I came back yesterday from a firm that rents mobility equipment to families, care services and event halls in buildings without lifts. They want a folding, battery-driven wheelchair with tracks that climbs stairs with the rider seated and an attendant walking above. We would build 1,000 a year.

What they need:
- Riders up to 160 kg, on straight flights up to 35 degrees, with rises of 155 to 175 mm and goings of 250 to 300 mm.
- At least 12 steps a minute, and 1,000 steps up on one charge.
- A 24 V, 200 W drive, the class their depot already services.
- No more than 550 mm wide, for old stairwells and doors.
- No more than 35 kg, and 1,150 x 550 x 500 mm folded, for the van racks.
- On landings it rolls like a wheelchair, and it parks loaded on a 1 in 12 ramp.
- If the attendant lets go, a cable breaks or the battery dies, it stops and stays where it is. Four helpers must then be able to carry chair and rider to the landing.
- One attendant should manage any rider on the stairs, with no more than 250 N of push or pull.

Hirers get ten minutes of instruction. The chairs are thrown into vans, dragged over grit and left in light rain between van and door. The depot wants to change a worn track within an hour, with hand tools.

We have the usual shop for this trade: machining, tube and sheet work, welding and coating. Outside we can call on moulders, foundries, extruders, forges, gear cutters, spring makers, upholsterers, electronics assemblers and the catalogue houses.

The designer's answer:

## What the stairs ask

The longest step, 175 by 300 mm, puts nosings √(175² + 300²) = 347 mm apart. To rest on two nosings at all times, the track needs 2 × 347.3 = 695 mm of straight run.

I allow 27 kg for the chair, so 187 kg climbs. On 35 degrees, with a friction of 0.3 between the belts and their slide strips, the pull is 187 × 9.81 × (0.574 + 0.3 × 0.819) = 1,500 N.

The attendant may have to bear down on the handle. I size for 600 N there.

## Where tracks, wheels and motor go

| Choice | Taken | Alternative | Why it loses |
|---|---|---|---|
| Track centres | 750 mm | 600 mm | on one nosing for part of each step |
| Tracks when not climbing | swing 25° to lie along the back | fixed at the climbing angle | 750 × sin 25° = 317 mm more depth in the van |
| Drive | one gearmotor, one shaft for both belts | a motor for each belt | unequal loads give unequal speeds, and the chair slews |
| Motor position | 75 mm from the shaft, through spur gears | on the shaft's axis | its 76 mm square reaches 38 mm down, the belt only 33: it hits the nosings |
| Rear wheels | under the uprights | outside them | 32 mm more each side: 563 mm wide |

The tracks hinge on the wheel bolts. A cranked brace from the seat pivots holds them open past centre, and a sprung bar drops into a notch at either end of its travel.

## Climbing torque, and holding without current

The 22-tooth pulleys have a 56 mm pitch diameter, so 1,500 N needs 42 N m. The motor gives 0.64 N m at 3,000 rpm. The 90:1 planetary head and gears of 18, 20 and 19 teeth make 95:1. At 75% efficiency that is 0.64 × 95 × 0.75 = 45.6 N m, and 64 N m at the 14 A limit.

The shaft turns at 32 rpm, so the belts run at 93 mm/s: 16 of the longest steps a minute.

The 12 mm shaft is hardened 42CrMo4. If one belt alone grips at peak torque, the section left beside a keyway, about 300 mm³ in torsion, sees 64,000 / 300 = 213 MPa in shear. It runs in three 6901 bearings and in the hollow output gear, which has two 6804s.

A spring-applied brake of 1 N m sits on the motor. Without any help from friction, holding takes 1,053 N × 0.028 m / 95 = 0.31 N m.

Going down returns about 600 N × 0.093 m/s × 0.75 = 42 W. A full battery can't take it, so a 50 W resistor does. That rating presumes a large heat sink, so its temperature on an 80 x 56 mm plate has to be worked out.

## A back frame bent by its own handle

Take the 600 N square to the handle. The slot plate's weld ends 960 mm below the bar, so each upright bends with 600 × 0.96 / 2 = 288 N m. Welded 6061 keeps about 110 MPa beside a seam. An oval tube of 32 x 42 mm with 2 mm walls would see 125 MPa. With 4 mm at front and back it sees 75 MPa, so the uprights are a special extrusion.

The handle is 25 x 3 mm tube. Where it leaves the upright it sees 177 N m / 1.02 cm³ = 173 MPa, against a yield of about 240. It slides 520 mm down into the uprights, and two sprung pins lock it.

## Folding seat, and holds for four

Uprights, seat, legs and rails form a four-bar linkage, so the legs follow the seat. Struts under the seat end in a 16 mm rod, whose 12 mm ends run in slots in the uprights; the slot ends carry the rider. Sprung hooks keep the rod down when the chair is lifted.

Four carriers lift 187 × 9.81 / 4 = 459 N each. The front handles draw out 270 mm, which puts the hand 340 mm beyond the collar: 156 N m on a 22 x 3 mm tube. A keyhole for its lock lies just inside the collar, and I estimate 310 MPa there. That is beyond 6061, so these tubes are 7075. The rear grips swing up from behind the uprights.

## Pieces, materials and processes

At 1,000 a year, laser cutting and milling need no dies. Simple moulds pay for the plastic pieces, and holes in the housings' side walls are drilled afterwards to save slides.

| Pieces | Material | Process |
|---|---|---|
| Uprights, track cores, pulleys | aluminium 6061-T6 | extruded, then machined |
| Crossbars, rails, tie tubes | aluminium 6061-T6 | sawn tube and bar |
| Track plates 4 mm, slot plates, grip cheeks | aluminium 6061-T6 | laser cut |
| Rear handle | aluminium 6061-T6 | bent tube |
| Seat hoop; struts and hooks | steel S355 | bent tube; laser cut |
| Leg frame, footrest; wheel brackets | steel S235 | bent tube; laser cut |
| Gears; drive shaft | 42CrMo4 | hobbed; turned |
| Gear case, cover | aluminium 6061-T6 | milled |
| Rear handle's bushes, all sliders, brace shoes | acetal | moulded |
| Battery and controller housings | ABS V0 | moulded |
| Slide strips | HDPE | sawn |
| Slings | coated fabric | cut and sewn |

Bought: gearmotor, toothed track belts, wheels, castors, bearings, cell pack, switches and connectors.

## Power, cord and stop

Seven groups of four cells in series give 25.9 V and 13.2 Ah. At the motor's rated 10 A that is 79 minutes, or about 1,260 steps.

A coiled cord follows the handle down to the controller. The up and down buttons must be held. One pole of each signals direction; the other feeds the contactor and the brake. A latching stop button cuts that feed. The 7 mm battery lead has a slack loop, so the tracks can swing.

## Building it and changing a belt

Frames are welded first, and their fits finished afterwards. The inner track plates are bored in line after welding. The slide strips and the right inner plate's bearing go on next, then the gearbox. The shaft is pushed through it, and pulleys, idlers, belts and outer plates follow. The track unit joins the chair at the wheel bolts.

The belts are endless and must come off sideways, but the wheel brackets stand 9 mm from the outer plates. The depot therefore takes out the two wheel bolts and the six screws of the brace guides, and unplugs the cord and battery. Then five countersunk screws and a tension block free an outer plate, which dowels bring back into line.

## Check against the brief

- **160 kg rider:** to be tested with ballast. The sections worked above stay below yield: 75 of 110 MPa in the uprights, 173 of 240 in the handle, 310 of about 500 in the front tubes, and 213 of about 520 in shear in the shaft. Fatigue at the shaft's keyways is still to be calculated.
- **35 degrees:** to be tested, also for grip on worn nosings and for the motor's heat above its rated torque. Chair and rider need 42 N m of the 45.6 rated, but 600 N on the handle makes it 56 for part of each step, within the 64 N m limit.
- **12 steps a minute:** met, 16 on the longest steps.
- **1,000 steps:** about 1,260 calculated; to be tested with an aged pack.
- **24 V, 200 W:** met, 0.64 N m at 3,000 rpm is 201 W.
- **1,000 a year:** these processes suit it; the shop's hours for each chair need adding up.
- **550 mm wide:** met, 499 over the bolt heads.
- **35 kg:** estimated at 27 without the brace's motor; to be weighed with it.
- **Folded size:** length and width met as drawn, 1,002 of 1,150 mm and 499 of 550. The raised handle and any longer track must keep within that. The depth, about 400, is to be measured.
- **Rolling and parking:** the wheels and castors are rated for 380 kg together, but the castors for only 140 of it, so I must check their share of the load. The wheel locks should hold on a 1 in 12 ramp; to be tested.
- **Stop and hold:** missed. The brake stops the belts, but the chair can tip downhill with any rider, light or heavy, if the attendant lets go in the part of a step that needs force on the handle. The brake has no hand release, so after a failure the chair must be carried. Against tipping, the brace must open the tracks less, so that the rider leans further back and the weight stays between the lowest and highest nosings touched, on every flight in the brief. I estimate that this takes most of the 25°, which leaves the handle at the attendant's shins, so it must be made to reach hip height again. The angle and any extra track length have to be worked out.
- **Carrying by four:** to be tested.
- **One attendant, 250 N:** missed. Part of each step puts the rider's weight downhill of the lowest nosing. At 160 kg I estimate 600 N and more on the handle, so a second helper must take the front handles. The further lean has to bring this under 250 N as well. But on 300 mm goings it puts the weight at least 300 mm uphill of the wheels. Tipping the chair up onto them at the top, by a handle 1.4 m away, would take 187 × 9.81 × 0.3 / 1.4 = 393 N, so a self-locking motor drive must move the brace and set the rider upright.
- **Light rain:** to be tested. Bare plastic rims would let water through to the cells and the controller, so a closed-cell foam gasket, 1.5 mm thick and squeezed to 1 mm, lies under each housing's lid.
- **Track change in an hour:** to be timed.
- **Vans and grit:** not shown. It needs drop tests, and a wear run with grit between belts and slide strips.
- **Ten minutes of instruction:** to be tried with new hirers, once the brace is driven.

Two more trade-offs remain. The 30 mm idlers keep the track's upper end slim but are smaller than belt makers advise, which may shorten belt life. A belt that breaks on the stairs leaves the rider on the other one alone, so the idlers must grow to the advised size, which thickens the folded chair. On a floor the open tracks clear the ground by only 6 mm, so they must be stowed before crossing a threshold. If that is forgotten, the chair stops dead and can pitch the rider out. The brace's motor must therefore always run on until they are stowed, where they clear the floor by 26 mm.

## Not for hire until it stays put on the stairs

The model that follows doesn't yet have the further lean, the raised handle, the driven brace or the larger idlers. All four hold up its release, the lean first.

design.py (build123d, millimetres) builds the pieces and their assembly, and ends with product, the parts list, where each made piece names the folder of its shop programs. Its other words: bodies: what moves as one, the first standing still; joins: how the copies of a body hold; joints: a tree, each at 0 in the pose drawn; stops: copies that meet at the end of a range; loops: pins that close a linkage; couples: gears, screws, belts and cables; springs: their two ends; cables: drawn only; order: each copy with the way it comes from, and how far; show: about six seconds of the product at work; stands: false if it is held, hung or bolted down; mounted: what a wall, door or bench holds; along: threaded on before the wire is fixed; bends: pressed aside as the other moves; carries: the load of its use; yearly: how many are made in a year; spec: the ratings, loads, sizes and flows of such a product; drives: what moves each axis; tools: tool points with their payload. Part 1 of 4:

FILE: design.py
import math
from contextlib import contextmanager

from build123d import *


# ---------------------------------------------------------------- stairs and attitude
RISE, GOING, STEPS, STAIR_W, STAIR_T = 155, 300, 3, 720, 15
SLOPE = math.degrees(math.atan2(RISE, GOING))
FIRST_NOSING = 3  # up the track from the drive shaft
LEAN = 37.5  # uprights from plumb
AXLE = (-2, 48)  # wheel axle, along and above the tracks from the drive shaft: on a floor the open tracks stand 6 clear

# ---------------------------------------------------------------- back frame: y backward and z up the uprights, from the wheel axle
SIDE_X, UPRIGHT_Y, UPRIGHT_FOOT, UPRIGHT_TOP = 226, -38, 78, 826
UPRIGHT_OVAL, RAIL_OVAL, OVAL_WALL = (32, 42, 14), (30, 40, 13), 2  # across, deep, corner radius
UPRIGHT_WALL = 4  # at its front and back
UPRIGHT_BORE = (UPRIGHT_OVAL[0] - 2 * OVAL_WALL, UPRIGHT_OVAL[1] - 2 * UPRIGHT_WALL, 13)
RAIL_BORE = (RAIL_OVAL[0] - 2 * OVAL_WALL, RAIL_OVAL[1] - 2 * OVAL_WALL, RAIL_OVAL[2] - OVAL_WALL)
INNER_X, OUTER_X = SIDE_X - UPRIGHT_OVAL[0] / 2, SIDE_X + UPRIGHT_OVAL[0] / 2
BRACKET_BOLTS, LOW_BAR_Z, SEAT_Z, TOP_BAR_Z = (92, 151), 190, 438, 767
TUBE_D, TUBE_WALL, HEAVY_WALL, PIVOT_HOLE, SLEEVE_D = 25, 2, 3, 8.2, 12
TOP_BAR_L, PEG_SLOT = 430, (164, 200, 8)  # slot: from, to, width
BOSS_D, BOSS_H, BOSS_SPIGOT = 20, 6, 12
BOSS_WELD = 2.5  # chamfer at its foot
SLOT_PLATE_T, SLOT_PLATE_W, SLOT_PLATE_Z = 4, 28, (207, 460)
SLOT_X = INNER_X - SLOT_PLATE_T
BRACKET_T, RAIL_PIVOT, LOCK_PIVOT = 3, (-113, 156), (42, 76)
CHEEK_T, GRIP_PIVOT, GRIP_TAIL, GRIP_ARM_L, GRIP_STOP = 3, (13, 730), 27, 255, (16, 10)
GRIP_SPACER_D, GRIP_SPIGOT = 16, (10, 9)

# ---------------------------------------------------------------- rear handle
HANDLE_TOP, HANDLE_END, HANDLE_BEND, HANDLE_TRAVEL, FOAM_D = 1420, 689, 50, 520, 30
HANDLE_HOLES = (0, 380, HANDLE_TRAVEL)
BUSH_L, BUSH_FLANGE, BUSH_PLAY, BUSH_SCREW = 24, 3, 0.2, 12
SLIDER_HEAD, SLIDER_SPIGOT, SLIDER_PIN, SLIDER_PLAY = 12, 22, 12, 0.4
PIN_D, PIN_NOSE_D, PIN_NOSE, PIN_L, PIN_TRAVEL, PEG_X = 10, 7, 7, 44.5, 8, 184
PIN_TIP_X = SIDE_X - TUBE_D / 2 + PIN_NOSE
GUIDE_L, GUIDE_BORE, GUIDE_D, GUIDE_SPIGOT, GUIDE_REAMED, LOCK_HOLE = 64, 58, 20, 14, 50, 7.5
STOP_SCREW_D, BUSH_SCREW_D, BUSH_HOLE = 4, 3, 3.2
STOP_SCREW_X, STOP_SCREW_Z = SIDE_X - 1, HANDLE_END + STOP_SCREW_D / 2
CORD_D, COIL_R, COIL_PITCH, COIL_TOP, COIL_TURNS, COIL_X, COIL_Y = 3.6, 9, 22, 1270, 21, (12, 35), 36  # x: at the top and at the foot
POD, POD_FOOT, POD_WALL, POD_SCREW_X, POD_BUTTON_X = (64, 30, 35), 8, 2, 11, 21.5  # button box: size from the bar's axis
POD_STOP_Z, BUTTON_HOLE = 25, 12.2  # the stop button faces the attendant
POD_FILLET = 0.6  # inside, clear of the buttons' nuts

# ---------------------------------------------------------------- seat, struts, leg frame and castors
SEAT_X, SEAT_DROP, SEAT_KINK, SEAT_BACK, SEAT_TAIL, SEAT_L, SEAT_BEND = 187, 20.5, 14, 68, 16, 381, 60
SEAT_FOLD = 90
STRUT_PIVOT, STRUT_LUG_T, LEG_PIVOT, LEG_LUG_T = (-19, -43), 6, (-343, -53), 8  # from the seat's kink
KNEE_HOLE = 11  # for the spacers' spigots
STRUT_X, STRUT_T, STRUT_W = SEAT_X + 4.1, 5, 16
SEAT_ROD_D, ROD_D, ROD_Z, ROD_FLOAT, SLOT_W = 16, 12, 228, 0.5, 12.4  # the rod, and its ends that run in the slots
HOOK_X, HOOK_T, HOOK_SWING, HOOK_BAR, HOOK_BAR_D, HOOK_SPRING_X = 200, 5, 10, (36, 61), 8, 60  # bar: from the upper bracket bolt
SLING_T, SEAT_SLING, SEAT_FLAP, BACK_SLING, BACK_SHOULDER, BACK_FLAP = 1.5, (-310, -42), 125, (484, 704), (204, 730), 140
SEAM_LAP, SEAM_TAPE = 30, (220, 25)
LEG_RAKE, LEG_KINK, LEG_UPPER, LEG_LOWER, LEG_TOP, LEG_BEND, LEG_WALL, LEG_SLEEVE_Z = 15, 17, 175, 178, 16, 55, 1.5, 33
CLEVIS_T, CLEVIS_BEND, CLEVIS_LOW, CLEVIS_R, RED_BAR_DROP, RED_BAR_D, RED_BAR_SLEEVE = 2.5, 2.5, 50, 10, 28, 16, 10
FOOT_X, FOOT_L, FOOT_D, FOOT_BEND = 120, 110, 22, 44
CASTOR_X, CASTOR_D, CASTOR_W, CASTOR_TRAIL, CASTOR_DROP, CASTOR_SEAT, FLOOR_TILT = 128, 75, 24, 35, 81.5, 15.5, 28

# ---------------------------------------------------------------- rails and front handles: y backward from the rail's pivot
RAIL_DROOP, RAIL_L, RAIL_TAIL, RAIL_LUG_T = 18, 410, 18, 5
ARM_D, ARM_WALL, ARM_END, ARM_TRAVEL, BUTTON_Y, PLUNGER_TRAVEL = 22, 3, -20, 270, -432, 5.5
COLLAR_L, COLLAR_D, COLLAR_BOSS, COLLAR_PAD = 36, 29, 15, 19
COLLAR_SLEEVE, COLLAR_RIB, COLLAR_SCREWS, STOP_SLEEVE = 34, 10, (9, 25), (25, 1.4)  # screws: from the rail's end
STEM_D, KEYHOLE_D, BUTTON_D, BUTTON_Z, BUTTON_H, BUTTON_FLUTES = 5, 9.2, 18, 28, 8, 8
GRIP_L, GRIP_END = 140, 5
GRIP_W, GRIP_BACK, GRIP_BELLY = 27, 16, (14, 19.5, 19.5, 15.5, 14.5, 14.5, 15, 15, 15, 15, 14.5, 14.5, 15.5, 17.5, 18)  # belly: below the axis, at even steps

# ---------------------------------------------------------------- rear wheels and their locks
WHEEL_D, WHEEL_W, RIM_D = 130, 28, 106
CAM_T, CAM_ARM, CAM_REACH, CAM_SHOE, CAM_ANGLE, CAM_SWING = 6, 10, 20.5, (12, 24), 281, 57
CAM_TAIL, CAM_TAIL_ANGLE, CAM_STOP, CAM_HOLE = 54, 9, (15, 135), 9  # stop: radius, angle

# ---------------------------------------------------------------- tracks: y along them and z above them, from the drive shaft
TRACK_X, TRACK_L, BELT_W, CORE, PLATE_T = 175, 750, 36, (38, 25, 2), 4
BELT_PITCH, BELT_TEETH, PULLEY_TEETH, TREAD_BARS = 8, 206, 22, 127  # HTD 8M
BELT_LAND, BELT_TOOTH, BELT_ROOT, BELT_BACK, TREAD_H = 0.7, 3.4, 4.9, 1.5, 3.5
GROOVE_R, GROOVE_DEPTH, GROOVE_TIP = 2.75, 3.6, 0.6  # HTD 8M
IDLER_D, IDLER_W, TAKE_UP = 30, 33.6, 5
PULLEY_R, IDLER_R = PULLEY_TEETH * BELT_PITCH / (2 * math.pi), IDLER_D / 2 + BELT_LAND + BELT_TOOTH  # pitch radii
IDLER = (TRACK_L, IDLER_R - PULLEY_R)
BELT_R = PULLEY_R + BELT_BACK + TREAD_H
PLATE_IN, PLATE_OUT = TRACK_X - CORE[0] / 2 - PLATE_T, TRACK_X + CORE[0] / 2  # inner faces of the two side plates
PLATE_EDGE = 1  # inside the belt's pitch line: the plates guide its teeth, and stay 6 clear of the tread
STRIP_T, STRIP_Y, CORE_Y, STRIP_SCREWS = 5, (21.5, 728), (30, 728), (45, 270, 490, 700)
STRIP_WEAR = 1  # the screws' heads lie so far under the sliding face
SIDE_RIB, FLOOR_RIB, PLATE_SCREWS = (9, -7, 5.5), (8, 7), (62, 92, 260, 430, 600)  # ribs that take the threads
PLATE_DOWELS, PLATE_DOWEL, PLATE_SLOT = (42, 620), (5, 12), 7  # they bring the outer bearings into line
STRIP_Z = BELT_LAND + BELT_TOOTH - PULLEY_R + 0.1
TIE_D, TIES = 20, [(130, -12), (568, -8)]
BLOCK, BLOCK_BACK, BLOCK_SCREWS, BLOCK_POCKET, PULL_Z = (62, 26, 11), 44, (-37, -27), 9, 5  # red tension block, from the idler's axis
CUP_HOLE, CUP_D, CUP_SCREW_R, CUP_ANGLES = 28, 46, 18.5, (60, 180, 300)
SHAFT_D, SHAFT_L, AXLE_D, AXLE_L = 12, 402, 8, 63.6
SHAFT_KEY, KEY_FLOOR, KEY_ROOF, HUB_KEY_L, PULLEY_KEY_L = 4, 3.5, 7.8, 45, 32  # DIN 6885; floor and roof from the axis
SHAFT_COLLAR, COLLAR_SET_Z = (18, 30), 22

# ---------------------------------------------------------------- brace and its latch
FOOT = (430, -6)
BRACE_T, BRACE_W, BRACE_EYE_X, BRACE_FOOT_X, BRACE_STRAIGHT, BRACE_CRANK, BRACE_BEND = 5, 22, SLOT_X - 0.5, 146.5, 34, 60, 10
BRACE_BAR_D, BRACE_BAR_AT, TRACK_SWING = 18, 120, 25
WAY_T, WAY_TOP, WAY_LOW, SHOE, SHOE_FLAT, WAY_SCREWS = 5, 17, -27, (24, 18), 4.5, (154, 451, 469)
LATCH_BAR, LATCH_BAR_D, LATCH_T, LATCH_LIFT, LATCH_POST = (-30, 19), 8, 3, 22, (24, 222)  # spring post: reach, angle
POST_NECK, SPRING_HOLE = (2.8, 3), 2.5  # for the springs' eyes; neck: across, from the tip

# ---------------------------------------------------------------- gearbox and motor: along and above the tracks, from the drive shaft
GEAR_TILT, MODULE, BACKLASH, GEAR_W = 25, 2, 0.15, 18  # tilt: of the line from the shaft to the middle gear
OUT_TEETH, MID_TEETH, PINION_TEETH, HEAD_RATIO = 19, 20, 18, 90
COVER_T, GASKET_T, CASE_T, CAVITY, NOSE_R, LEAD_IN = 9.5, 0.5, 33, 20, 25, 0.5  # the nose stays 8 clear of the tread
MOTOR_SQUARE, MOTOR_HEAD, MOTOR_L, MOTOR_SPIGOT, MOTOR_SHAFT, MOTOR_PITCH, MOTOR_LEAD = 76, 62, 170, 42, 16, 60, (-30, 28)  # lead: x, z
CASE_X = -PLATE_IN + COVER_T + GASKET_T
NOSE_SCREWS, CASE_DOWELS, MOUNTS = [(27, -15), (9, 26.5)], [(60, -14), (104, 16.5)], [(60, 47), (86, 47)]
HUB_D, HUB_END_X, MID_PIN_D = 20, -106, 16
DOWEL_SLOT, PIN_PLAY = (6, 6.5), 0.02  # in the cover; slot: long, deep
END_WASHER, END_GAP, END_THREAD_L, END_ROOM = (18, 5.5, 2), 0.3, 12.5, (22, 4.5)  # the pinion's end screw, in a centre hole DIN 332 DR M5; room in the cover: across, deep
END_MOUTH = (8.1, 5.3, 4)  # ahead of that thread: a cone of 60 degrees from this diameter, and a plain bore so wide and deep
MOTOR_NM, MOTOR_A, LIMIT_A, MOTOR_RPM, EFFICIENCY = 0.64, 10, 14, 3000, 0.75  # 200 W
RATIO = HEAD_RATIO * OUT_TEETH / PINION_TEETH

# ---------------------------------------------------------------- controller and battery
BOX, BOX_AT, BOX_WALL, BOX_DRAFT, LID_H = (148, 76, 56, 6), (-76, 95, 66), 2.5, 1, 5  # length, width, height, corner radius
LID_GASKET = 1  # foam of 1.5, squeezed between rim and lid
TRAY_T, TRAY_BEND, TRAY_Y, TRAY_END, TRAY_LOW, TRAY_SCREWS = 4, 5, (52, 127), -16, 36, [(-36, 0), (36, 20)]  # screws: in the box
BOARD, BOARD_HOLES, BOARD_POST = (120, 60, 1.6), (56, 26), 7
BOARD_PLUGS = {"battery": (-54, -5), "phases": (22, -23.5), "sensors": (-22, 25.5), "resistor": (2, 25.5), "buttons": (55.5, 9)}
HEAT_BLOCK, HEAT_BLOCK_AT, HEAT_SCREW_X = (62, 16, 8), (22, 0), 22  # under the half bridges
BATTERY_GLAND = (-48, 18)  # on the lid
BOX_SOCKETS = {"Motor": (20, -47, 30, 9), "Resistor": (12, 24, 21, 4), "Cord": (12, 51, 21, CORD_D)}  # on the rear wall: thread, x, z, cable
RESISTOR, RESISTOR_AT, RESISTOR_HOLES, RESISTOR_PLATE = (50, 15, 16), (20, 20), [(-20, -10.5), (20, 10.5)], (80, 56, 4)  # behind the motor: x, z
PACK, PACK_Z, PACK_PLATE, PACK_SCREWS = (200, 100, 70, 10), 196, (172, 92, 3), (74, -32)
PACK_SOCKET, PACK_KEY, PACK_GAUGE = (-6, 44), (-16, 36), (16, 36)  # on the end walls: up, and from the back
CELL_D, CELL_L, CELL_PITCH, CELLS = 18.4, 65, 19, (7, 4)


# ================================================================ geometry
def polar(radius, angle, centre=(0, 0)):
    return centre[0] + radius * math.cos(math.radians(angle)), centre[1] + radius * math.sin(math.radians(angle))


def heading(a, b):
    return math.degrees(math.atan2(b[1] - a[1], b[0] - a[0]))


def tilted(frame, y, z, angle=0):
    return frame * Location((0, y, z), (angle, 0, 0))


def point(frame, x=0, y=0, z=0):
    return tuple((frame * Pos(x, y, z)).position)


def way(frame, x=0, y=0, z=0):
    return tuple(Vector(point(frame, x, y, z)) - frame.position)


def seen(frame, other):
    """The origin of the other frame, as y and z of this one."""
    return point(frame.inverse() * other)[1:]


TRACK = tilted(tilted(Location(), 0, RISE, SLOPE), -FIRST_NOSING, BELT_R)
GEARS = tilted(TRACK, 0, 0, GEAR_TILT)
MID_AT = polar(MODULE * (OUT_TEETH + MID_TEETH) / 2, GEAR_TILT)
MOTOR_AT = polar(MODULE * (MID_TEETH + PINION_TEETH) / 2, 0, MID_AT)
MID_TURN = GEAR_TILT + 180 + 180 / MID_TEETH  # tooth in gap at both meshes
PINION_TURN = 180 + (180 - MID_TURN * MID_TEETH) / PINION_TEETH
CHAIR = tilted(TRACK, *AXLE, -SLOPE - LEAN)
HINGE = tilted(CHAIR, UPRIGHT_Y, SEAT_Z)
SEAT = tilted(tilted(HINGE, 0, 0, SEAT_DROP), -SEAT_BACK, 0, -SEAT_KINK)
KNEE = tilted(SEAT, *LEG_PIVOT, SEAT_KINK - SEAT_DROP - LEG_RAKE)
LEG = tilted(tilted(KNEE, 0, -LEG_UPPER, LEG_KINK), 0, -LEG_LOWER)
CASTORS = Location(LEG.position, (-FLOOR_TILT, 0, 0))
RAIL = tilted(CHAIR, *RAIL_PIVOT, RAIL_DROOP)
RAIL_LUG = seen(RAIL, tilted(LEG, 0, LEG_SLEEVE_Z))
STRUT_TOP = seen(CHAIR, tilted(SEAT, *STRUT_PIVOT))
STRUT_L = math.dist(STRUT_TOP, (UPRIGHT_Y, ROD_Z))
STRUT = tilted(CHAIR, UPRIGHT_Y, ROD_Z, heading((UPRIGHT_Y, ROD_Z), STRUT_TOP))
BRACE_TOP = seen(TRACK, HINGE)
BRACE_L = math.dist(BRACE_TOP, FOOT)
BRACE = tilted(TRACK, *BRACE_TOP, heading(BRACE_TOP, FOOT))
SLIDE = tilted(TRACK, *FOOT)
FOLDED_LUG = seen(CHAIR, tilted(HINGE, 0, 0, -SEAT_FOLD) * HINGE.inverse() * tilted(SEAT, *STRUT_PIVOT))
ROD_TOP = FOLDED_LUG[1] - math.sqrt(STRUT_L**2 - (FOLDED_LUG[0] - UPRIGHT_Y) ** 2)
STOWED_TOP = seen(TRACK, tilted(tilted(CHAIR, 0, 0, -TRACK_SWING), UPRIGHT_Y, SEAT_Z))
FOOT_TRAVEL = FOOT[0] - STOWED_TOP[0] + math.sqrt(BRACE_L**2 - (STOWED_TOP[1] - FOOT[1]) ** 2)
X, Y, Z, NX, NY, NZ = (1, 0, 0), (0, 1, 0), (0, 0, 1), (-1, 0, 0), (0, -1, 0), (0, 0, -1)
UP = (Align.CENTER, Align.CENTER, Align.MIN)


# ================================================================ features
def bore(d, at, along, depth):
    with Locations(Plane(at, z_dir=along)):
        Cylinder(d / 2, depth, align=UP, mode=Mode.SUBTRACT)


def through(d, at, along, length=100):
    with Locations(Plane(at, z_dir=along)):
        Cylinder(d / 2, length, mode=Mode.SUBTRACT)


PITCH = {3: 0.5, 4: 0.7, 5: 0.8, 6: 1, 8: 1.25, 10: 1.5}


def tapped(d, at, along, depth):
    """A blind thread, drilled three pitches deeper."""
    bore(d, at, along, depth)
    bore(d - PITCH[d], at, along, depth + 3 * PITCH[d])


def countersunk(d, at, along, depth, under=0):
    """Clearance and seat for an ISO 10642 screw, whose head lies so far under the face."""
    bore(1.1 * d + 0.1 * (d == 4), at, along, depth)
    with Locations(Plane(at, z_dir=along)):
        Cone(1.12 * d + under, d / 2, 0.62 * d + under, align=UP, mode=Mode.SUBTRACT)


def seat(d, at, along, depth):
    """A bore with a lead-in."""
    bore(d, at, along, depth)
    with Locations(Plane(at, z_dir=along)):
        Cone(d / 2 + LEAD_IN, d / 2, LEAD_IN, align=UP, mode=Mode.SUBTRACT)


def keyway(width, roof):
    Box(roof, width, 200, align=(Align.MIN, Align.CENTER, Align.CENTER), mode=Mode.SUBTRACT)


def hull(*circles):
    """The face wrapped round circles (x, y, radius), listed anticlockwise."""
    runs = []
    for a, b in zip(circles, circles[1:] + circles[:1]):
        out = heading(a, b) - math.degrees(math.acos((a[2] - b[2]) / math.dist(a[:2], b[:2])))
        runs.append((a, b, out))
    edges = []
    for (a, b, out), (_, _, on) in zip(runs, runs[1:] + runs[:1]):
        edges += [Edge.make_line(polar(a[2], out, a), polar(b[2], out, b)),
                  Edge.make_three_point_arc(*(polar(b[2], out + k * ((on - out) % 360), b) for k in (0, 0.5, 1)))]
    return Face(Wire(edges))


def outline(*corners):
    """The face of a polygon (x, y, radius), anticlockwise, with rounded corners."""
    face = Face(Wire.make_polygon([c[:2] for c in corners]))
    for x, y, radius in corners:
        if radius:
            face = face.fillet_2d(radius, [face.vertices().sort_by_distance((x, y, 0))[0]])
    return face


def oval(size, inset=0.0):
    with BuildSketch() as section:
        RectangleRounded(size[0] - 2 * inset, size[1] - 2 * inset, size[-1] - inset)
    return section.face()


def turned(profile):
    """A solid of revolution about z from its half section (radius, z)."""
    with BuildPart() as body:
        with BuildSketch(Plane.XZ):
            Polygon(*profile, align=None)
        revolve(axis=Axis.Z)
    return body.part


def ring(outside, inside, height):
    with BuildPart() as body:
        Cylinder(outside / 2, height, align=UP)
        if inside:
            bore(inside, (0, 0, 0), Z, height)
    return body.part


def bent_tube(corners, d, wall, radius):
    with BuildPart() as tube:
        with BuildLine() as path:
            FilletPolyline(*corners, radius=radius)
        with BuildSketch(Plane(corners[0], z_dir=Vector(corners[1]) - Vector(corners[0]))):
            Circle(d / 2)
            Circle(d / 2 - wall, mode=Mode.SUBTRACT)
        sweep(path=path.wire())
    return tube.part


def band(corners, thickness, radius):
    """The section of a sheet bent along a middle line, with this inner radius."""
    sides = []
    for side in (1, -1):
        row = []
        for k, c in enumerate(corners):
            come, go = heading(*corners[max(k - 1, 0):][:2]), heading(*corners[min(k, len(corners) - 2):][:2])
            turn = (go - come + 180) % 360 - 180
            reach = thickness / 2 / math.cos(math.radians(turn / 2))
            row.append((*polar(reach, come + turn / 2 - 90 * side, c), radius + thickness * (turn * side > 0) if turn else 0))
        sides += row[::side]
    return outline(*sides)


def both_sides(half):
    """A path that is symmetric about x = 0, from its left half."""
    return half + [(-p[0], *p[1:]) for p in half[::-1]]


# ================================================================ back frame
def rod_slot():
    with BuildSketch() as slot:
        with Locations((0, (ROD_Z + ROD_TOP) / 2)):
            SlotOverall(ROD_TOP - ROD_Z + ROD_D + 0.1, SLOT_W, rotation=90)
    return slot.sketch


def make_upright_right():
    """An extrusion, thick at the front and back, where the handle and the backrest bend it."""
    with BuildPart() as upright:
        with BuildSketch(Plane.XY.offset(UPRIGHT_FOOT)):
            add(oval(UPRIGHT_OVAL))
            add(oval(UPRIGHT_BORE), mode=Mode.SUBTRACT)
        extrude(amount=UPRIGHT_TOP - UPRIGHT_FOOT)
        extrude(Plane.YZ * rod_slot(), -UPRIGHT_OVAL[0], mode=Mode.SUBTRACT)
        for z in BRACKET_BOLTS:
            through(SLEEVE_D + 0.1, (0, 0, z), X)
        bore(BOSS_SPIGOT + 0.1, (0, 0, SEAT_Z), NX, UPRIGHT_OVAL[0])
        through(PIN_D + 0.2, (0, 0, TOP_BAR_Z), X)  # the lock pin goes in from outside
        bore(GUIDE_SPIGOT + 0.1, (0, 0, TOP_BAR_Z), NX, UPRIGHT_OVAL[0])
        bore(BUSH_SCREW_D, (0, 0, UPRIGHT_TOP - BUSH_SCREW), Y, UPRIGHT_OVAL[1])
        bore(STOP_SCREW_D, (STOP_SCREW_X - SIDE_X, 0, STOP_SCREW_Z), Y, UPRIGHT_OVAL[1])
    return upright.part


def make_upright_left():
    with BuildPart() as upright:
        add(make_upright_right())
        mirror(about=Plane.YZ, mode=Mode.REPLACE)
    return upright.part


def make_slot_plate():
    """Trebles the upright's wall where the seat rod bears, and carries the seat's pivot."""
    with BuildPart() as plate:
        with BuildSketch():
            with Locations((0, sum(SLOT_PLATE_Z) / 2)):
                RectangleRounded(SLOT_PLATE_W, SLOT_PLATE_Z[1] - SLOT_PLATE_Z[0], 8)
            add(rod_slot(), mode=Mode.SUBTRACT)
        extrude(amount=SLOT_PLATE_T)
        through(BOSS_SPIGOT + 0.1, (0, SEAT_Z, 0), Z)
    return plate.part


def make_top_crossbar():
    with BuildPart() as bar:
        with BuildSketch(Plane.YZ):
            add(oval(RAIL_OVAL), rotation=90)
            add(oval(RAIL_OVAL, OVAL_WALL), rotation=90, mode=Mode.SUBTRACT)
        extrude(amount=TOP_BAR_L / 2, both=True)
        with BuildSketch():  # coped to the uprights
            with Locations((-SIDE_X, 0), (SIDE_X, 0)):
                add(oval(UPRIGHT_OVAL))
        extrude(amount=RAIL_OVAL[0], both=True, mode=Mode.SUBTRACT)
        with BuildSketch():
            with Locations(*[(side * (PEG_SLOT[0] + PEG_SLOT[1]) / 2, 0) for side in (-1, 1)]):
                SlotCenterToCenter(PEG_SLOT[1] - PEG_SLOT[0], PEG_SLOT[2])
        extrude(amount=-RAIL_OVAL[0], mode=Mode.SUBTRACT)
    return bar.part


def make_low_crossbar():
    with BuildPart() as bar:
        add(ring(TUBE_D, TUBE_D - 2 * TUBE_WALL, 2 * INNER_X))
        for side in (-1, 1):
            through(4, (0, 0, INNER_X + side * HOOK_SPRING_X), Y)  # posts of the hook springs
    return bar.part


GUIDE_SLOT_W, GUIDE_SLOT = 4.4, [GUIDE_L - INNER_X + PEG_X - at for at in (0.15, PIN_TRAVEL - 0.15)]
GUIDE_END = GUIDE_L + OVAL_WALL
PIN_GUIDE = [(0, 0), (GUIDE_D / 2, 0), (GUIDE_D / 2, GUIDE_L), (GUIDE_SPIGOT / 2, GUIDE_L), (GUIDE_SPIGOT / 2, GUIDE_END - 0.4), (GUIDE_SPIGOT / 2 - 0.4, GUIDE_END), (0, GUIDE_END)]


def make_pin_guide():
    """Its spigot sits in the upright's wall, so the pin runs in one bore, which is reamed after welding."""
    with BuildPart() as guide:
        add(turned(PIN_GUIDE))
        bore(PIN_D - 0.2, (0, 0, GUIDE_END), NZ, GUIDE_BORE + OVAL_WALL)
        bore(PIN_D, (0, 0, GUIDE_END), NZ, GUIDE_REAMED)
        with BuildSketch(Plane.XZ):  # the peg's slot ends the pin's travel
            SlotCenterPoint((0, sum(GUIDE_SLOT) / 2), (0, GUIDE_SLOT[0]), GUIDE_SLOT_W)
        extrude(amount=GUIDE_D, mode=Mode.SUBTRACT)
    return guide.part


PIN_R = PIN_D / 2 - 0.05
LOCK_PIN = [(0, 0), (PIN_R - 0.5, 0), (PIN_R, 0.5), (PIN_R, PIN_L - PIN_NOSE - 0.1), (PIN_NOSE_D / 2, PIN_L - PIN_NOSE - 0.1),
            (PIN_NOSE_D / 2, PIN_L - 1), (PIN_NOSE_D / 2 - 1, PIN_L), (0, PIN_L)]


def make_lock_pin():
    with BuildPart() as pin:
        add(turned(LOCK_PIN))
        through(4, (0, 0, PIN_L - PIN_TIP_X + PEG_X), Y)
    return pin.part


SEAT_BOSS = [(4, SLOT_X - INNER_X - OVAL_WALL), (BOSS_SPIGOT / 2, SLOT_X - INNER_X - OVAL_WALL), (BOSS_SPIGOT / 2, 0), (BOSS_D / 2 - BOSS_WELD, 0),
             (BOSS_D / 2, BOSS_WELD), (BOSS_D / 2, BOSS_H), (4, BOSS_H)]


def make_seat_boss():
    """The weld fills the chamfer at its foot all round, and is dressed flush for the brace's eye."""
    return turned(SEAT_BOSS)


CHEEK_X = UPRIGHT_OVAL[0] / 2 + 0.1
GRIP_STOP_AT = [-(ARM_D + size) / 2 - 0.1 for size in GRIP_STOP]  # from the grip's pivot


def make_grip_cheek():
    """Two of them lap each upright, and carry the rear grip's bolt."""
    with BuildPart() as cheek:
        extrude(hull((0, 0, 14), (-8, 14, 12), (-51, 16, 3), (-51, -23, 3), (-14, -20, 6)), CHEEK_T)
        through(8.5, (0, 0, 0), Z)
    return cheek.part


def make_grip_stop():
    """The arm hangs against its edge, and the arm's tail bears on its top when the chair is carried."""
    with BuildPart() as stop:
        Box(*GRIP_STOP, 2 * CHEEK_X)
    return stop.part


def make_battery_plate():
    with BuildPart() as plate:
        extrude(oval((*PACK_PLATE[:2], 8)), PACK_PLATE[2])
        for side in (-1, 1):
            through(5.5, (side * PACK_SCREWS[0], PACK_SCREWS[1], 0), Z)
    return plate.part


CAM_POST = polar(*CAM_STOP, LOCK_PIVOT)


def make_bracket_plate():
    with BuildPart() as plate:
        with BuildSketch():
            add(hull((0, 0, 13), (UPRIGHT_Y + 6, BRACKET_BOLTS[0], 14), (UPRIGHT_Y, BRACKET_BOLTS[1], 14), (*RAIL_PIVOT, 13)))
            add(hull((0, 0, 12), (*LOCK_PIVOT, 10), (*CAM_POST, 8), (UPRIGHT_Y, BRACKET_BOLTS[0], 12)))
            with Locations((0, 0), RAIL_PIVOT, *[(UPRIGHT_Y, z) for z in BRACKET_BOLTS]):
                Circle(PIVOT_HOLE / 2, mode=Mode.SUBTRACT)
        extrude(amount=BRACKET_T)
        through(6.2, (*LOCK_PIVOT, 0), Z)
        through(5, (*CAM_POST, 0), Z)
    return plate.part


def make_cam_lever():
    """Wheel lock: its shoe goes 17 degrees past centre and stays 3.5 mm deep in the tyre, and the pedal stops where a toe can still lift it."""
    with BuildPart() as lever:
        with BuildSketch():
            add(hull((0, 0, 9), (*polar(CAM_REACH - 1.5, CAM_ANGLE), 5)))
            add(hull((0, 0, 9), *[(*polar(CAM_STOP[0], CAM_STOP[1] + k * CAM_SWING), 8.5) for k in (0, 0.5, 1)]))
            Rectangle(CAM_TAIL, CAM_ARM, rotation=CAM_TAIL_ANGLE, align=(Align.MIN, Align.CENTER))
            SlotArc(Edge.make_circle(CAM_STOP[0], start_angle=CAM_STOP[1] + 0.3, end_angle=CAM_STOP[1] + CAM_SWING - 0.3), 5.3, mode=Mode.SUBTRACT)
            Circle(CAM_HOLE / 2, mode=Mode.SUBTRACT)
            with Locations(polar(CAM_REACH, CAM_ANGLE)):
                Circle(CAM_SHOE[0] / 2, mode=Mode.SUBTRACT)
        extrude(amount=CAM_T)
    return lever.part


def make_lock_shoe():
    return ring(CAM_SHOE[0], 0, CAM_SHOE[1])


PAD_L, PAD_SOCKET = 21, 18


def make_pedal_pad():
    with BuildPart() as pad:
        with BuildSketch():  # tread and socket, drawn toward the open end
            add(outline((-12, 5.4, 0.8), (-6, 5.4, 0.8), (-6, -8, 1.5), (6, -8, 1.5), (6, 5.4, 0.8), (12, 5.4, 0.8), (12, 8.8, 0.8), (-12, 8.8, 0.8)))
        extrude(amount=PAD_L, taper=0.6)
        extrude(outline((-8, -9.5, 2), (8, -9.5, 2), (13, 9.5, 2), (-13, 9.5, 2)), PAD_L - PAD_SOCKET - 0.5)
        with BuildSketch(Plane.XY.offset(PAD_L - PAD_SOCKET)):
            Rectangle(CAM_T + 0.05, CAM_ARM + 0.05)
        extrude(amount=PAD_SOCKET, taper=-0.6, mode=Mode.SUBTRACT)
    return pad.part


# ================================================================ handles
HANDLE_PATH = both_sides([(-SIDE_X, 0, HANDLE_END), (-SIDE_X, 0, HANDLE_TOP)])


def make_rear_handle():
    """Where its legs bend most they have only the lock holes, which lie on the neutral axis."""
    with BuildPart() as handle:
        add(bent_tube(HANDLE_PATH, TUBE_D, HEAVY_WALL, HANDLE_BEND))
        for side in (-1, 1):
            for down in HANDLE_HOLES:
                bore(LOCK_HOLE, (side * SIDE_X, 0, TOP_BAR_Z + down), (-side, 0, 0), TUBE_D)
            through(4, (side * SIDE_X, 0, HANDLE_END + SLIDER_PIN), Y)
            through(4, (side * POD_SCREW_X, 0, HANDLE_TOP), Z)
        through(6, (0, 0, HANDLE_TOP), Z)
    return handle.part


def foam_sleeve():
    with BuildPart() as sleeve:
        add(bent_tube(both_sides([(-SIDE_X, 0, -HANDLE_BEND - 1), (-SIDE_X, 0, 0)]), FOAM_D, (FOAM_D - TUBE_D) / 2, HANDLE_BEND))
        with BuildSketch():
            SlotCenterToCenter(2 * POD_SCREW_X, 8)
        extrude(amount=FOAM_D, both=True, mode=Mode.SUBTRACT)
    return sleeve.part


def bush_bore(tube_d, sleeve):
    radius = (tube_d + BUSH_PLAY) / 2
    return turned([(0, -sleeve), (radius, -sleeve), (radius + (sleeve + COLLAR_L) * math.tan(math.radians(0.7)), COLLAR_L), (0, COLLAR_L)])


def ribbed_bush(size, hollow, tube_d, sleeve, screw_rib, screw_side):
    """A flange over the oval tube's end, on z = 0, and below it a sleeve with ribs that fit its bore."""
    with BuildPart() as bush:
        with BuildSketch():
            Rectangle(3, size[1])
            with Locations((0, screw_side * size[1] / 4)):
                Rectangle(screw_rib, size[1] / 2)
            with Locations((-8, 0), (8, 0)):
                Rectangle(2.4, size[1])
        extrude(amount=-sleeve, taper=0.7)
        extrude(oval(hollow, 0.05), -sleeve, taper=0.7, mode=Mode.INTERSECT)
        with Locations((0, 0, -sleeve)):
            Cone(hollow[0] / 2 - 0.1 - sleeve / 80, hollow[0] / 2 - 0.1, sleeve, align=UP)
        extrude(oval(size), BUSH_FLANGE, taper=3)
        add(bush_bore(tube_d, sleeve), mode=Mode.SUBTRACT)
    return bush.part


def make_top_bush(drilled=True):
    with BuildPart() as bush:
        add(ribbed_bush(UPRIGHT_OVAL, UPRIGHT_BORE, TUBE_D, BUSH_L, 5, 1))
        fillet(bush.faces().sort_by(Axis.Z)[-1].outer_wire().edges(), 2)
        if drilled:
            bore(BUSH_HOLE, (0, 0, -BUSH_SCREW), Y, UPRIGHT_OVAL[1])
    return bush.part


COLLAR_HOLE = -BUTTON_Y - RAIL_L


def collar_blank():
    with BuildPart() as collar:
        add(ribbed_bush(RAIL_OVAL, RAIL_BORE, ARM_D, COLLAR_SLEEVE, COLLAR_RIB, -1))
        with BuildSketch(), Locations((0, OVAL_WALL - RAIL_OVAL[1] / 2)):  # a flute keeps the screws' rib from sinking
            Rectangle(COLLAR_RIB - 4, 3)
        extrude(amount=-COLLAR_SLEEVE, taper=-0.6, mode=Mode.SUBTRACT)
        with BuildSketch(Plane.XY.offset(BUSH_FLANGE)):  # the nose
            Circle(COLLAR_D / 2)
        extrude(amount=COLLAR_L - BUSH_FLANGE, taper=0.6)
        with Locations(Plane((0, COLLAR_PAD + 0.2, COLLAR_HOLE), z_dir=NY)):  # a boss for the button's plunger, cored for the drill
            Cone(COLLAR_BOSS / 2, COLLAR_BOSS / 2 + 0.3, COLLAR_PAD - 5, align=UP)
            Cone(4.2, 4, COLLAR_PAD - COLLAR_D / 2 + 1.5, align=UP, mode=Mode.SUBTRACT)
        add(bush_bore(ARM_D, COLLAR_SLEEVE), mode=Mode.SUBTRACT)
    return collar.part


def make_rail_collar():
    with BuildPart() as collar:
        add(collar_blank())
        bore(9, (0, 0, COLLAR_HOLE), Y, COLLAR_D)
        for back in COLLAR_SCREWS:
            bore(5, (0, 0, -back), NY, RAIL_OVAL[1])
    return collar.part


STOP_SLEEVE_L = RAIL_L - COLLAR_SLEEVE + ARM_END - ARM_TRAVEL


def make_stop_sleeve():
    """It meets the collar just as the inner keyhole comes under the plunger."""
    return ring(STOP_SLEEVE[0], STOP_SLEEVE[0] - 2 * STOP_SLEEVE[1], STOP_SLEEVE_L)


def slider(hollow, bore_d, across, play, drilled=True):
    """A plug in a handle's end, whose hollow head slides in the oval tube"""
    with BuildPart() as plug:
        with BuildSketch():
            add(oval(hollow, play / 2))
            Rectangle(across, hollow[1], mode=Mode.INTERSECT)
        extrude(amount=-SLIDER_HEAD, taper=0.5)
        with BuildSketch(Plane.XY.offset(-2.5)):
            add(oval(hollow, 2.8))
            Rectangle(across - 5.4, hollow[1], mode=Mode.INTERSECT)
        extrude(amount=2.5 - SLIDER_HEAD, taper=-1, mode=Mode.SUBTRACT)
        Cone(bore_d / 2 - 0.15, bore_d / 2 - 0.35, SLIDER_SPIGOT, align=UP)
        with Locations((0, 0, -2.5)):
            Cone(bore_d / 2 - 2.5, bore_d / 2 - 2.8, SLIDER_SPIGOT + 2.5, align=UP, mode=Mode.SUBTRACT)
        if drilled:
            through(4, (0, 0, SLIDER_PIN), Y)
    return plug.part


HANDLE_SLIDER = (UPRIGHT_BORE, TUBE_D - 2 * HEAVY_WALL, TUBE_D + 0.2, SLIDER_PLAY)
RAIL_SLIDER = (RAIL_BORE, ARM_D - 2 * ARM_WALL, RAIL_BORE[0] - 0.4, BUSH_PLAY)


def make_handle_slider():
    return slider(*HANDLE_SLIDER)


def make_rail_slider():
    return slider(*RAIL_SLIDER)


def make_rail():
    """z runs forward from the pivot, y is up."""
    with BuildPart() as rail:
        with BuildSketch(Plane.XY.offset(-RAIL_TAIL)):
            add(oval(RAIL_OVAL))
            add(oval(RAIL_OVAL, OVAL_WALL), mode=Mode.SUBTRACT)
        extrude(amount=RAIL_L + RAIL_TAIL)
        through(SLEEVE_D + 0.2, (0, 0, 0), X)
        for back in COLLAR_SCREWS:
            bore(5.2, (0, 0, RAIL_L - back), NY, RAIL_OVAL[1])
    return rail.part


def make_rail_lug():
    with BuildPart() as lug:
        with BuildSketch():
            add(hull((0, 0, 12), (10, -RAIL_LUG[1], 4), (-10, -RAIL_LUG[1], 4)))
            Circle(PIVOT_HOLE / 2, mode=Mode.SUBTRACT)
        extrude(amount=RAIL_LUG_T)
    return lug.part


ARM_L = RAIL_L + COLLAR_L + GRIP_L - GRIP_END + ARM_END
KEYHOLE_Z = ARM_END - BUTTON_Y


def make_front_handle():
    with BuildPart() as tube:
        add(ring(ARM_D, ARM_D - 2 * ARM_WALL, ARM_L))
        with BuildSketch(Plane.XZ):  # the plunger's stem runs in the slot, and its head locks in a keyhole at each end
            with Locations((0, KEYHOLE_Z - ARM_TRAVEL / 2)):
                Rectangle(STEM_D + 0.6, ARM_TRAVEL)
            with Locations((0, KEYHOLE_Z), (0, KEYHOLE_Z - ARM_TRAVEL)):
                Circle(KEYHOLE_D / 2)
        extrude(amount=-ARM_D, mode=Mode.SUBTRACT)
        through(4, (0, 0, SLIDER_PIN), Y)
    return tube.part


HEAD_TOP, STEM_TOP = 11.5, BUTTON_Z + 5.5
PLUNGER_TIP = PLUNGER_TRAVEL + 0.2 - ARM_D / 2 + ARM_WALL
PLUNGER = [(0, PLUNGER_TIP), (1.5, PLUNGER_TIP), (2, PLUNGER_TIP + 0.5), (2, 8.5), (4.4, 8.5), (4.4, HEAD_TOP - 0.8), (3.6, HEAD_TOP),
           (STEM_D / 2, HEAD_TOP), (STEM_D / 2, STEM_TOP - 0.5), (STEM_D / 2 - 0.5, STEM_TOP), (0, STEM_TOP)]


def make_plunger():
    return turned(PLUNGER)


PLUNGER_BUSH = [(STEM_D / 2 + 0.05, HEAD_TOP), (4.3, HEAD_TOP), (4.53, HEAD_TOP + 0.5), (4.53, COLLAR_PAD + 0.2), (7, COLLAR_PAD + 0.2), (7, COLLAR_PAD + 1.2),
                (STEM_D / 2 + 0.05, COLLAR_PAD + 1.2)]


def make_plunger_bush():
    return turned(PLUNGER_BUSH)


def make_red_button():
    with BuildPart() as button:
        Cone(BUTTON_D / 2, BUTTON_D / 2 - 0.3, BUTTON_H, align=UP)
        fillet(button.edges().sort_by(Axis.Z)[-1], 2.5)
        with PolarLocations(BUTTON_D / 2 + 1.4, BUTTON_FLUTES, 180 / BUTTON_FLUTES):
            Cone(2, 2.3, BUTTON_H, align=UP, mode=Mode.SUBTRACT)
        add(turned([(4.6, 0), (BUTTON_D / 2 - 2, 0), (BUTTON_D / 2 - 2.3, 5.5), (4.8, 5.5)]), mode=Mode.SUBTRACT)
        bore(STEM_D + 0.06, (0, 0, 0), Z, STEM_TOP - BUTTON_Z)
    return button.part


def make_grip():
    with BuildPart() as grip:
        for k, belly in enumerate(GRIP_BELLY):
            with BuildSketch(Plane.XY.offset(k * GRIP_L / (len(GRIP_BELLY) - 1))):
                with Locations((0, (GRIP_BACK - belly) / 2)):
                    RectangleRounded(GRIP_W, GRIP_BACK + belly, 12)
        loft()
        bore(ARM_D + 0.05, (0, 0, 0), Z, GRIP_L - GRIP_END)
    return grip.part


def make_grip_arm():
    """Solid, as its short tail bears on the stop with six times the bearer's pull."""
    with BuildPart() as arm:
        Cylinder(ARM_D / 2, GRIP_ARM_L, align=UP)
        through(GRIP_SPIGOT[0], (0, 0, GRIP_TAIL), X)
    return arm.part


def shoulder_bush(outside, inside, height, spigot_d, spigot_l):
    """The half section of a spacer on z = 0, with a spigot below it that is pressed in."""
    spigot = spigot_d / 2 + 0.025
    return [(inside / 2, -spigot_l), (spigot - 0.4, -spigot_l), (spigot, 0.4 - spigot_l), (spigot, 0), (outside / 2, 0), (outside / 2, height), (inside / 2, height)]


GRIP_SPACER = shoulder_bush(GRIP_SPACER_D, PIVOT_HOLE, CHEEK_X - ARM_D / 2, *GRIP_SPIGOT)


def make_grip_spacer():
    return turned(GRIP_SPACER)


POD_DRAFT = 2
POD_SLOPE = math.tan(math.radians(POD_DRAFT))
STOP_PLACE = Location(Plane((0, POD[1] / 2 - (POD_STOP_Z - POD_FOOT) * POD_SLOPE, POD_STOP_Z), x_dir=X, z_dir=(0, 1, POD_SLOPE)))


def pod_room():
    with BuildPart() as room:
        with BuildSketch(Plane.XY.offset(POD_FOOT)):
            RectangleRounded(POD[0] - 2 * POD_WALL, POD[1] - 2 * POD_WALL, 3)
        extrude(amount=POD[2] - POD_FOOT - POD_WALL, taper=POD_DRAFT)
        fillet(room.faces().sort_by(Axis.Z)[-1].edges(), POD_FILLET)
    return room.part


def make_button_box(drilled=True):
    with BuildPart() as box:
        with BuildSketch(Plane.XY.offset(POD_FOOT)):
            RectangleRounded(*POD[:2], 5)
        extrude(amount=POD[2] - POD_FOOT, taper=POD_DRAFT)
        fillet(box.faces().sort_by(Axis.Z)[-1].edges(), 2.5)
        add(pod_room(), mode=Mode.SUBTRACT)
        through(FOAM_D, (0, 0, 0), X)  # it straddles the foam
        for side in (-1, 1):
            with Locations((side * POD_SCREW_X, 0, TUBE_D / 2)):
                Cone(3.2, 3.45, POD[2] - POD_WALL - TUBE_D / 2, align=UP)
                Cone(1.5, 1.25, POD[2] - POD_WALL - TUBE_D / 2, align=UP, mode=Mode.SUBTRACT)
            bore(BUTTON_HOLE, (side * POD_BUTTON_X, 0, POD[2]), NZ, POD_WALL)
        if drilled:
            wall_hole(BUTTON_HOLE, STOP_PLACE)
    return box.part


# ================================================================ seat
HOOP_HINGE = polar(SEAT_BACK, SEAT_KINK)
HOOP_PATH = both_sides([(-SEAT_X, *polar(SEAT_BACK + SEAT_TAIL, SEAT_KINK)), (-SEAT_X, 0, 0), (-SEAT_X, -SEAT_L, 0)])
SLEEVE_L, SLEEVE_FLANGE = TUBE_D + 1, 2.5
SEAT_SLEEVE = [(4.1, 0), (SLEEVE_D / 2 - 0.5, 0), (SLEEVE_D / 2, 0.5), (SLEEVE_D / 2, SLEEVE_L), (9, SLEEVE_L), (9, SLEEVE_L + SLEEVE_FLANGE), (4.1, SLEEVE_L + SLEEVE_FLANGE)]


def make_seat_hoop():
    """Steel, as the strut lugs are welded where it bends most: 170 MPa under the rider, and 250 over a nosing."""
    with BuildPart() as hoop:
        add(bent_tube(HOOP_PATH, TUBE_D, TUBE_WALL, SEAT_BEND))
        through(SLEEVE_D + 0.2, (0, *HOOP_HINGE), X, 2 * SIDE_X)
    return hoop.part


def make_seat_sleeve():
    return turned(SEAT_SLEEVE)


def seat_lug(pivot, foot, radius, hole, thickness):
    """A plate under the seat tube, drawn about its pivot; foot: its ends along the tube."""
    top = -pivot[1] - TUBE_D / 2
    with BuildPart() as lug:
        with BuildSketch():
            add(hull((0, 0, radius), (foot[1] - pivot[0] - 1, top - 1, 1), (foot[0] - pivot[0] + 1, top - 1, 1)))
            Circle(hole / 2, mode=Mode.SUBTRACT)
        extrude(amount=thickness)
    return lug.part


def make_strut_lug():
    return seat_lug(STRUT_PIVOT, (-39, -8), 10, 6.2, STRUT_LUG_T)


def make_leg_lug():
    return seat_lug(LEG_PIVOT, (-338, -312), 11, KNEE_HOLE, LEG_LUG_T)


def make_seat_strut():
    with BuildPart() as strut:
        with BuildSketch():
            add(hull((0, 0, STRUT_W / 2), (STRUT_L, 0, STRUT_W / 2)))
            Circle(SEAT_ROD_D / 2 + 4)
            Circle(SEAT_ROD_D / 2 + 0.1, mode=Mode.SUBTRACT)
            with Locations((STRUT_L, 0)):
                Circle(3.1, mode=Mode.SUBTRACT)
        extrude(amount=STRUT_T)
    return strut.part


ROD_L, ROD_SHOULDER = 2 * (INNER_X + OVAL_WALL), SLOT_X - ROD_FLOAT
ROD_END = [(SEAT_ROD_D / 2, ROD_SHOULDER), (ROD_D / 2, ROD_SHOULDER), (ROD_D / 2, ROD_L / 2 - 0.4), (ROD_D / 2 - 0.4, ROD_L / 2), (0, ROD_L / 2)]


def make_seat_rod():
    """Its shoulders run on the slot plates, so that each end stays 5.5 deep in its slot and clear of the rear handle's slider."""
    return turned([(r, -z) for r, z in ROD_END[::-1]] + ROD_END)


HOOK_ROD, HOOK_CROSSBAR = ROD_Z - BRACKET_BOLTS[1], LOW_BAR_Z - BRACKET_BOLTS[1]  # above the hook's pivot
HOOK_BAR_L, HOOK_JAW = 2 * (HOOK_X + HOOK_T), HOOK_ROD + SEAT_ROD_D / 2

def make_seat_hook():
    """Keeps the seat rod down. Its throat is an arc about the pivot, so the rod can't lever it open; the rod comes in over the ramp on top."""
    with BuildPart() as hook:
        with BuildSketch():
            add(hull((0, 0, 13), (24, 30, 7), (*HOOK_BAR, 8), (13, HOOK_JAW + 15, 3), (-3.5, HOOK_JAW + 1.6, 1.2), (-23, HOOK_CROSSBAR - 6, 5)))
            SlotArc(Edge.make_circle(HOOK_ROD, start_angle=91, end_angle=110), SEAT_ROD_D + 0.8, mode=Mode.SUBTRACT)
            with Locations((-1, HOOK_ROD)):
                RectangleRounded(SEAT_ROD_D + 2.1, SEAT_ROD_D + 0.8, 3, mode=Mode.SUBTRACT)
            SlotArc(Edge.make_circle(HOOK_CROSSBAR, start_angle=90, end_angle=89.65 + HOOK_SWING), TUBE_D + 0.6, mode=Mode.SUBTRACT)  # its end stops the swing
            SlotCenterPoint((0, HOOK_CROSSBAR + 11), (0, HOOK_CROSSBAR + 1), TUBE_D + 0.8, mode=Mode.SUBTRACT)
            with Locations((0, HOOK_CROSSBAR - 2)):
                Rectangle(40, HOOK_ROD - HOOK_CROSSBAR + 2, align=(Align.MAX, Align.MIN), mode=Mode.SUBTRACT)
        extrude(amount=HOOK_T)
        through(SLEEVE_D + 0.4, (0, 0, 0), Z)
        through(HOOK_BAR_D + 0.2, (*HOOK_BAR, 0), Z)
    return hook.part


def catch_bar(d, length, springs):
    """x lies along the springs, whose eyes go through the cross holes."""
    with BuildPart() as bar:
        Cylinder(d / 2, length)
        for z in springs:
            through(SPRING_HOLE, (0, 0, z), Y)
    return bar.part


def make_hook_bar():
    return catch_bar(HOOK_BAR_D, HOOK_BAR_L, (-HOOK_SPRING_X, HOOK_SPRING_X))


PLY = SLING_T + 0.1  # from one layer of a seam to the next
FLAP_RETURN, FLAP_D = SEAT_L + SEAT_SLING[0] + SEAM_LAP, TUBE_D + PLY


def make_seat_sling():
    """A sleeve round the side tubes, sewn shut underneath, with a flap round the front tube that laps it."""
    with BuildPart() as sling:
        with BuildSketch(Plane.XZ.offset(-SEAT_SLING[1])):
            SlotCenterToCenter(2 * SEAT_X, TUBE_D + 2 * SLING_T)
            SlotCenterToCenter(2 * SEAT_X, TUBE_D, mode=Mode.SUBTRACT)
            Rectangle(1, TUBE_D, align=(Align.CENTER, Align.MAX), mode=Mode.SUBTRACT)
        extrude(amount=SEAT_SLING[1] - SEAT_SLING[0])
        with BuildSketch(Plane.YZ):
            with Locations((-SEAT_L / 2, -PLY / 2)):
                SlotCenterToCenter(SEAT_L, FLAP_D + 2 * SLING_T)
                SlotCenterToCenter(SEAT_L, FLAP_D, mode=Mode.SUBTRACT)
            with Locations((SEAT_SLING[0], 0)):
                Rectangle(SEAT_L, TUBE_D, align=(Align.MIN, Align.MIN), mode=Mode.SUBTRACT)
            with Locations((FLAP_RETURN - SEAT_L, 0)):
                Rectangle(SEAT_L, TUBE_D, align=(Align.MIN, Align.MAX), mode=Mode.SUBTRACT)
        extrude(amount=SEAT_FLAP, both=True)
    return sling.part


BACK_Y, BACK_X, FLAP_HALF = (UPRIGHT_OVAL[1] + SLING_T) / 2, OUTER_X + SLING_T / 2, (RAIL_OVAL[0] + SLING_T) / 2
FLAP_ROUND, STRAP_W = 25, 50
LAP_Y, LAP_L, WRAP_X = BACK_Y - PLY, UPRIGHT_OVAL[2] + SEAM_LAP, INNER_X - SLING_T / 2
BACK_WRAP = [(LAP_L - WRAP_X, LAP_Y), (-WRAP_X, LAP_Y), (-WRAP_X, -BACK_Y), (-BACK_X, -BACK_Y), (-BACK_X, BACK_Y)]
FLAP_TOP, FLAP_LOW = TOP_BAR_Z + FLAP_HALF, TOP_BAR_Z - FLAP_HALF
FLAP_WRAP = [(LAP_Y, FLAP_LOW - LAP_L), (LAP_Y, FLAP_LOW), (-BACK_Y, FLAP_LOW), (-BACK_Y, FLAP_TOP), (BACK_Y, FLAP_TOP), (BACK_Y, BACK_SLING[1])]


def webbing(length, width):
    with BuildPart() as strap:
        Box(length, width, SLING_T, align=UP)
    return strap.part


def make_back_sling():
    """It goes round each upright and the top crossbar, and back onto the panel in laps that are stitched down through a tape."""
    with BuildPart() as sling:
        with BuildSketch(Plane.XY.offset(BACK_SLING[0])):
            add(band(both_sides(BACK_WRAP), SLING_T, UPRIGHT_OVAL[2]))
        extrude(amount=BACK_SLING[1] - BACK_SLING[0], dir=Z)
        with Locations((0, BACK_Y, BACK_SLING[1])):
            Box(2 * BACK_SHOULDER[0], SLING_T, BACK_SHOULDER[1] - BACK_SLING[1], align=UP)
        with BuildSketch(Plane.YZ):
            add(band(FLAP_WRAP, SLING_T, UPRIGHT_OVAL[2]))
        extrude(amount=BACK_FLAP, both=True)
        fillet([e for e in sling.edges().filter_by(Axis.Y) if abs(abs(e.center().X) - BACK_FLAP) + abs(e.center().Z - BACK_SHOULDER[1]) < 0.1 and e.center().Y > LAP_Y], FLAP_ROUND)
        for side in (-1, 1):
            bore(STOP_SCREW_D + 0.3, (side * STOP_SCREW_X, 0, STOP_SCREW_Z), Y, UPRIGHT_OVAL[1])
    return sling.part


# ================================================================ leg frame
def leg_point(down):
    """y and z in the leg frame of the place so far below the knee."""
    return polar(LEG_UPPER - down, 90 - LEG_KINK, (0, LEG_LOWER))


LEG_PATH = both_sides([(-SEAT_X, *leg_point(LEG_TOP)), (-SEAT_X, 0, LEG_LOWER), (-SEAT_X, 0, 0)])
CASTOR_UP = way(LEG.inverse() * CASTORS, 0, 0, 1)
LEG_SLEEVE_X, LEG_SLEEVE_D, CASTOR_SLEEVE_D = (163, SEAT_X + TUBE_D / 2, INNER_X - RAIL_LUG_T + 0.8), 14, 15
LEG_SLEEVE = [(4.1, LEG_SLEEVE_X[0]), (LEG_SLEEVE_D / 2, LEG_SLEEVE_X[0]), (LEG_SLEEVE_D / 2, LEG_SLEEVE_X[1]), (12, LEG_SLEEVE_X[1]), (12, LEG_SLEEVE_X[2]), (4.1, LEG_SLEEVE_X[2])]
CASTOR_SLEEVE = [(5.25, -14), (CASTOR_SLEEVE_D / 2, -14), (CASTOR_SLEEVE_D / 2, TUBE_D / 2), (15, TUBE_D / 2), (15, CASTOR_SEAT), (5.25, CASTOR_SEAT)]


def make_leg_frame():
    with BuildPart() as frame:
        add(bent_tube(LEG_PATH, TUBE_D, LEG_WALL, LEG_BEND))
        through(RED_BAR_SLEEVE + 0.1, (0, *leg_point(RED_BAR_DROP)), X, 2 * SIDE_X)
        through(LEG_SLEEVE_D + 0.2, (0, 0, LEG_SLEEVE_Z), X, 2 * SIDE_X)
        for side in (-1, 1):
            through(CASTOR_SLEEVE_D + 0.2, (side * CASTOR_X, 0, 0), CASTOR_UP, 40)
    return frame.part


def make_leg_sleeve():
    return turned(LEG_SLEEVE)


def make_castor_sleeve():
    return turned(CASTOR_SLEEVE)


COPE_DEPTH = 6
FOOT_PATH = both_sides([(-FOOT_X, TUBE_D / 2 - COPE_DEPTH, 0), (-FOOT_X, FOOT_L, 0)])


def make_footrest():
    with BuildPart() as loop:
        add(bent_tube(FOOT_PATH, FOOT_D, LEG_WALL, FOOT_BEND))
        through(TUBE_D, (0, 0, 0), X, 2 * SIDE_X)
    return loop.part


CLEVIS_HALF = (TUBE_D + CLEVIS_T) / 2 + 0.1
CLEVIS_ROOT = CLEVIS_BEND - TUBE_D / 2  # where the cheeks leave the bends
CLEVIS_CHEEK = [(CLEVIS_ROOT, -CLEVIS_LOW, 0), (TUBE_D / 2, -CLEVIS_LOW, 6), (TUBE_D / 2, CLEVIS_R + 1, CLEVIS_R), (CLEVIS_ROOT, CLEVIS_R + 1, CLEVIS_R)]


def make_clevis():
    with BuildPart() as clevis:
        with BuildSketch(Plane.XY.offset(-CLEVIS_LOW)):
            add(band(both_sides([(-CLEVIS_HALF, 0), (-CLEVIS_HALF, -(TUBE_D + CLEVIS_T) / 2)]), CLEVIS_T, CLEVIS_BEND))
        extrude(amount=CLEVIS_LOW - LEG_TOP, dir=Z)
        for side in (-1, 1):
            with BuildSketch(Plane.YZ.offset(side * CLEVIS_HALF)):
                add(outline(*CLEVIS_CHEEK))
            extrude(amount=CLEVIS_T / 2, both=True)
        through(PIVOT_HOLE, (0, 0, 0), X)
        through(6.6, (0, 0, -RED_BAR_DROP), X)
    return clevis.part


CLEVIS_OUT = CLEVIS_HALF + CLEVIS_T / 2
RED_BAR_L, BRACE_BAR_L, END_THREAD = 2 * (SEAT_X - CLEVIS_OUT), 2 * (BRACE_FOOT_X - BRACE_T), 18


def tie_bar(d, length):
    with BuildPart() as bar:
        Cylinder(d / 2, length, align=UP)
        tapped(6, (0, 0, 0), Z, END_THREAD)
        tapped(6, (0, 0, length), NZ, END_THREAD)
    return bar.part


def make_red_crossbar():
    return tie_bar(RED_BAR_D, RED_BAR_L)


def make_brace_bar():
    return tie_bar(BRACE_BAR_D, BRACE_BAR_L)


# ================================================================ track frame: plates are drawn with x along the tracks and y above them
CORE_Z = STRIP_Z + STRIP_T + CORE[1] / 2
CUP_SCREWS = [polar(CUP_SCREW_R, angle) for angle in CUP_ANGLES]
PIVOT_BUSH_D = 12


def side_plate(ear=None, inner=False, cup=True):
    with BuildPart() as plate:
        with BuildSketch():
            add(hull((0, 0, PULLEY_R - PLATE_EDGE), (*IDLER, IDLER_R - PLATE_EDGE)))
            if ear:
                add(ear)
            Circle(CUP_HOLE / 2, mode=Mode.SUBTRACT)  # the inner plates' are bored in line after welding
            with Locations(IDLER):
                SlotCenterToCenter(2 * TAKE_UP, AXLE_D + 0.2, mode=Mode.SUBTRACT)
        extrude(amount=PLATE_T)
        for y in BLOCK_SCREWS:
            through(4.5, (TRACK_L + y, IDLER[1], 0), Z)
        for at in CUP_SCREWS if cup else []:
            through(4, (*at, 0), Z)
        for y in WAY_SCREWS if inner else []:
            through(6.6, (y, FOOT[1], 0), Z)
    return plate.part
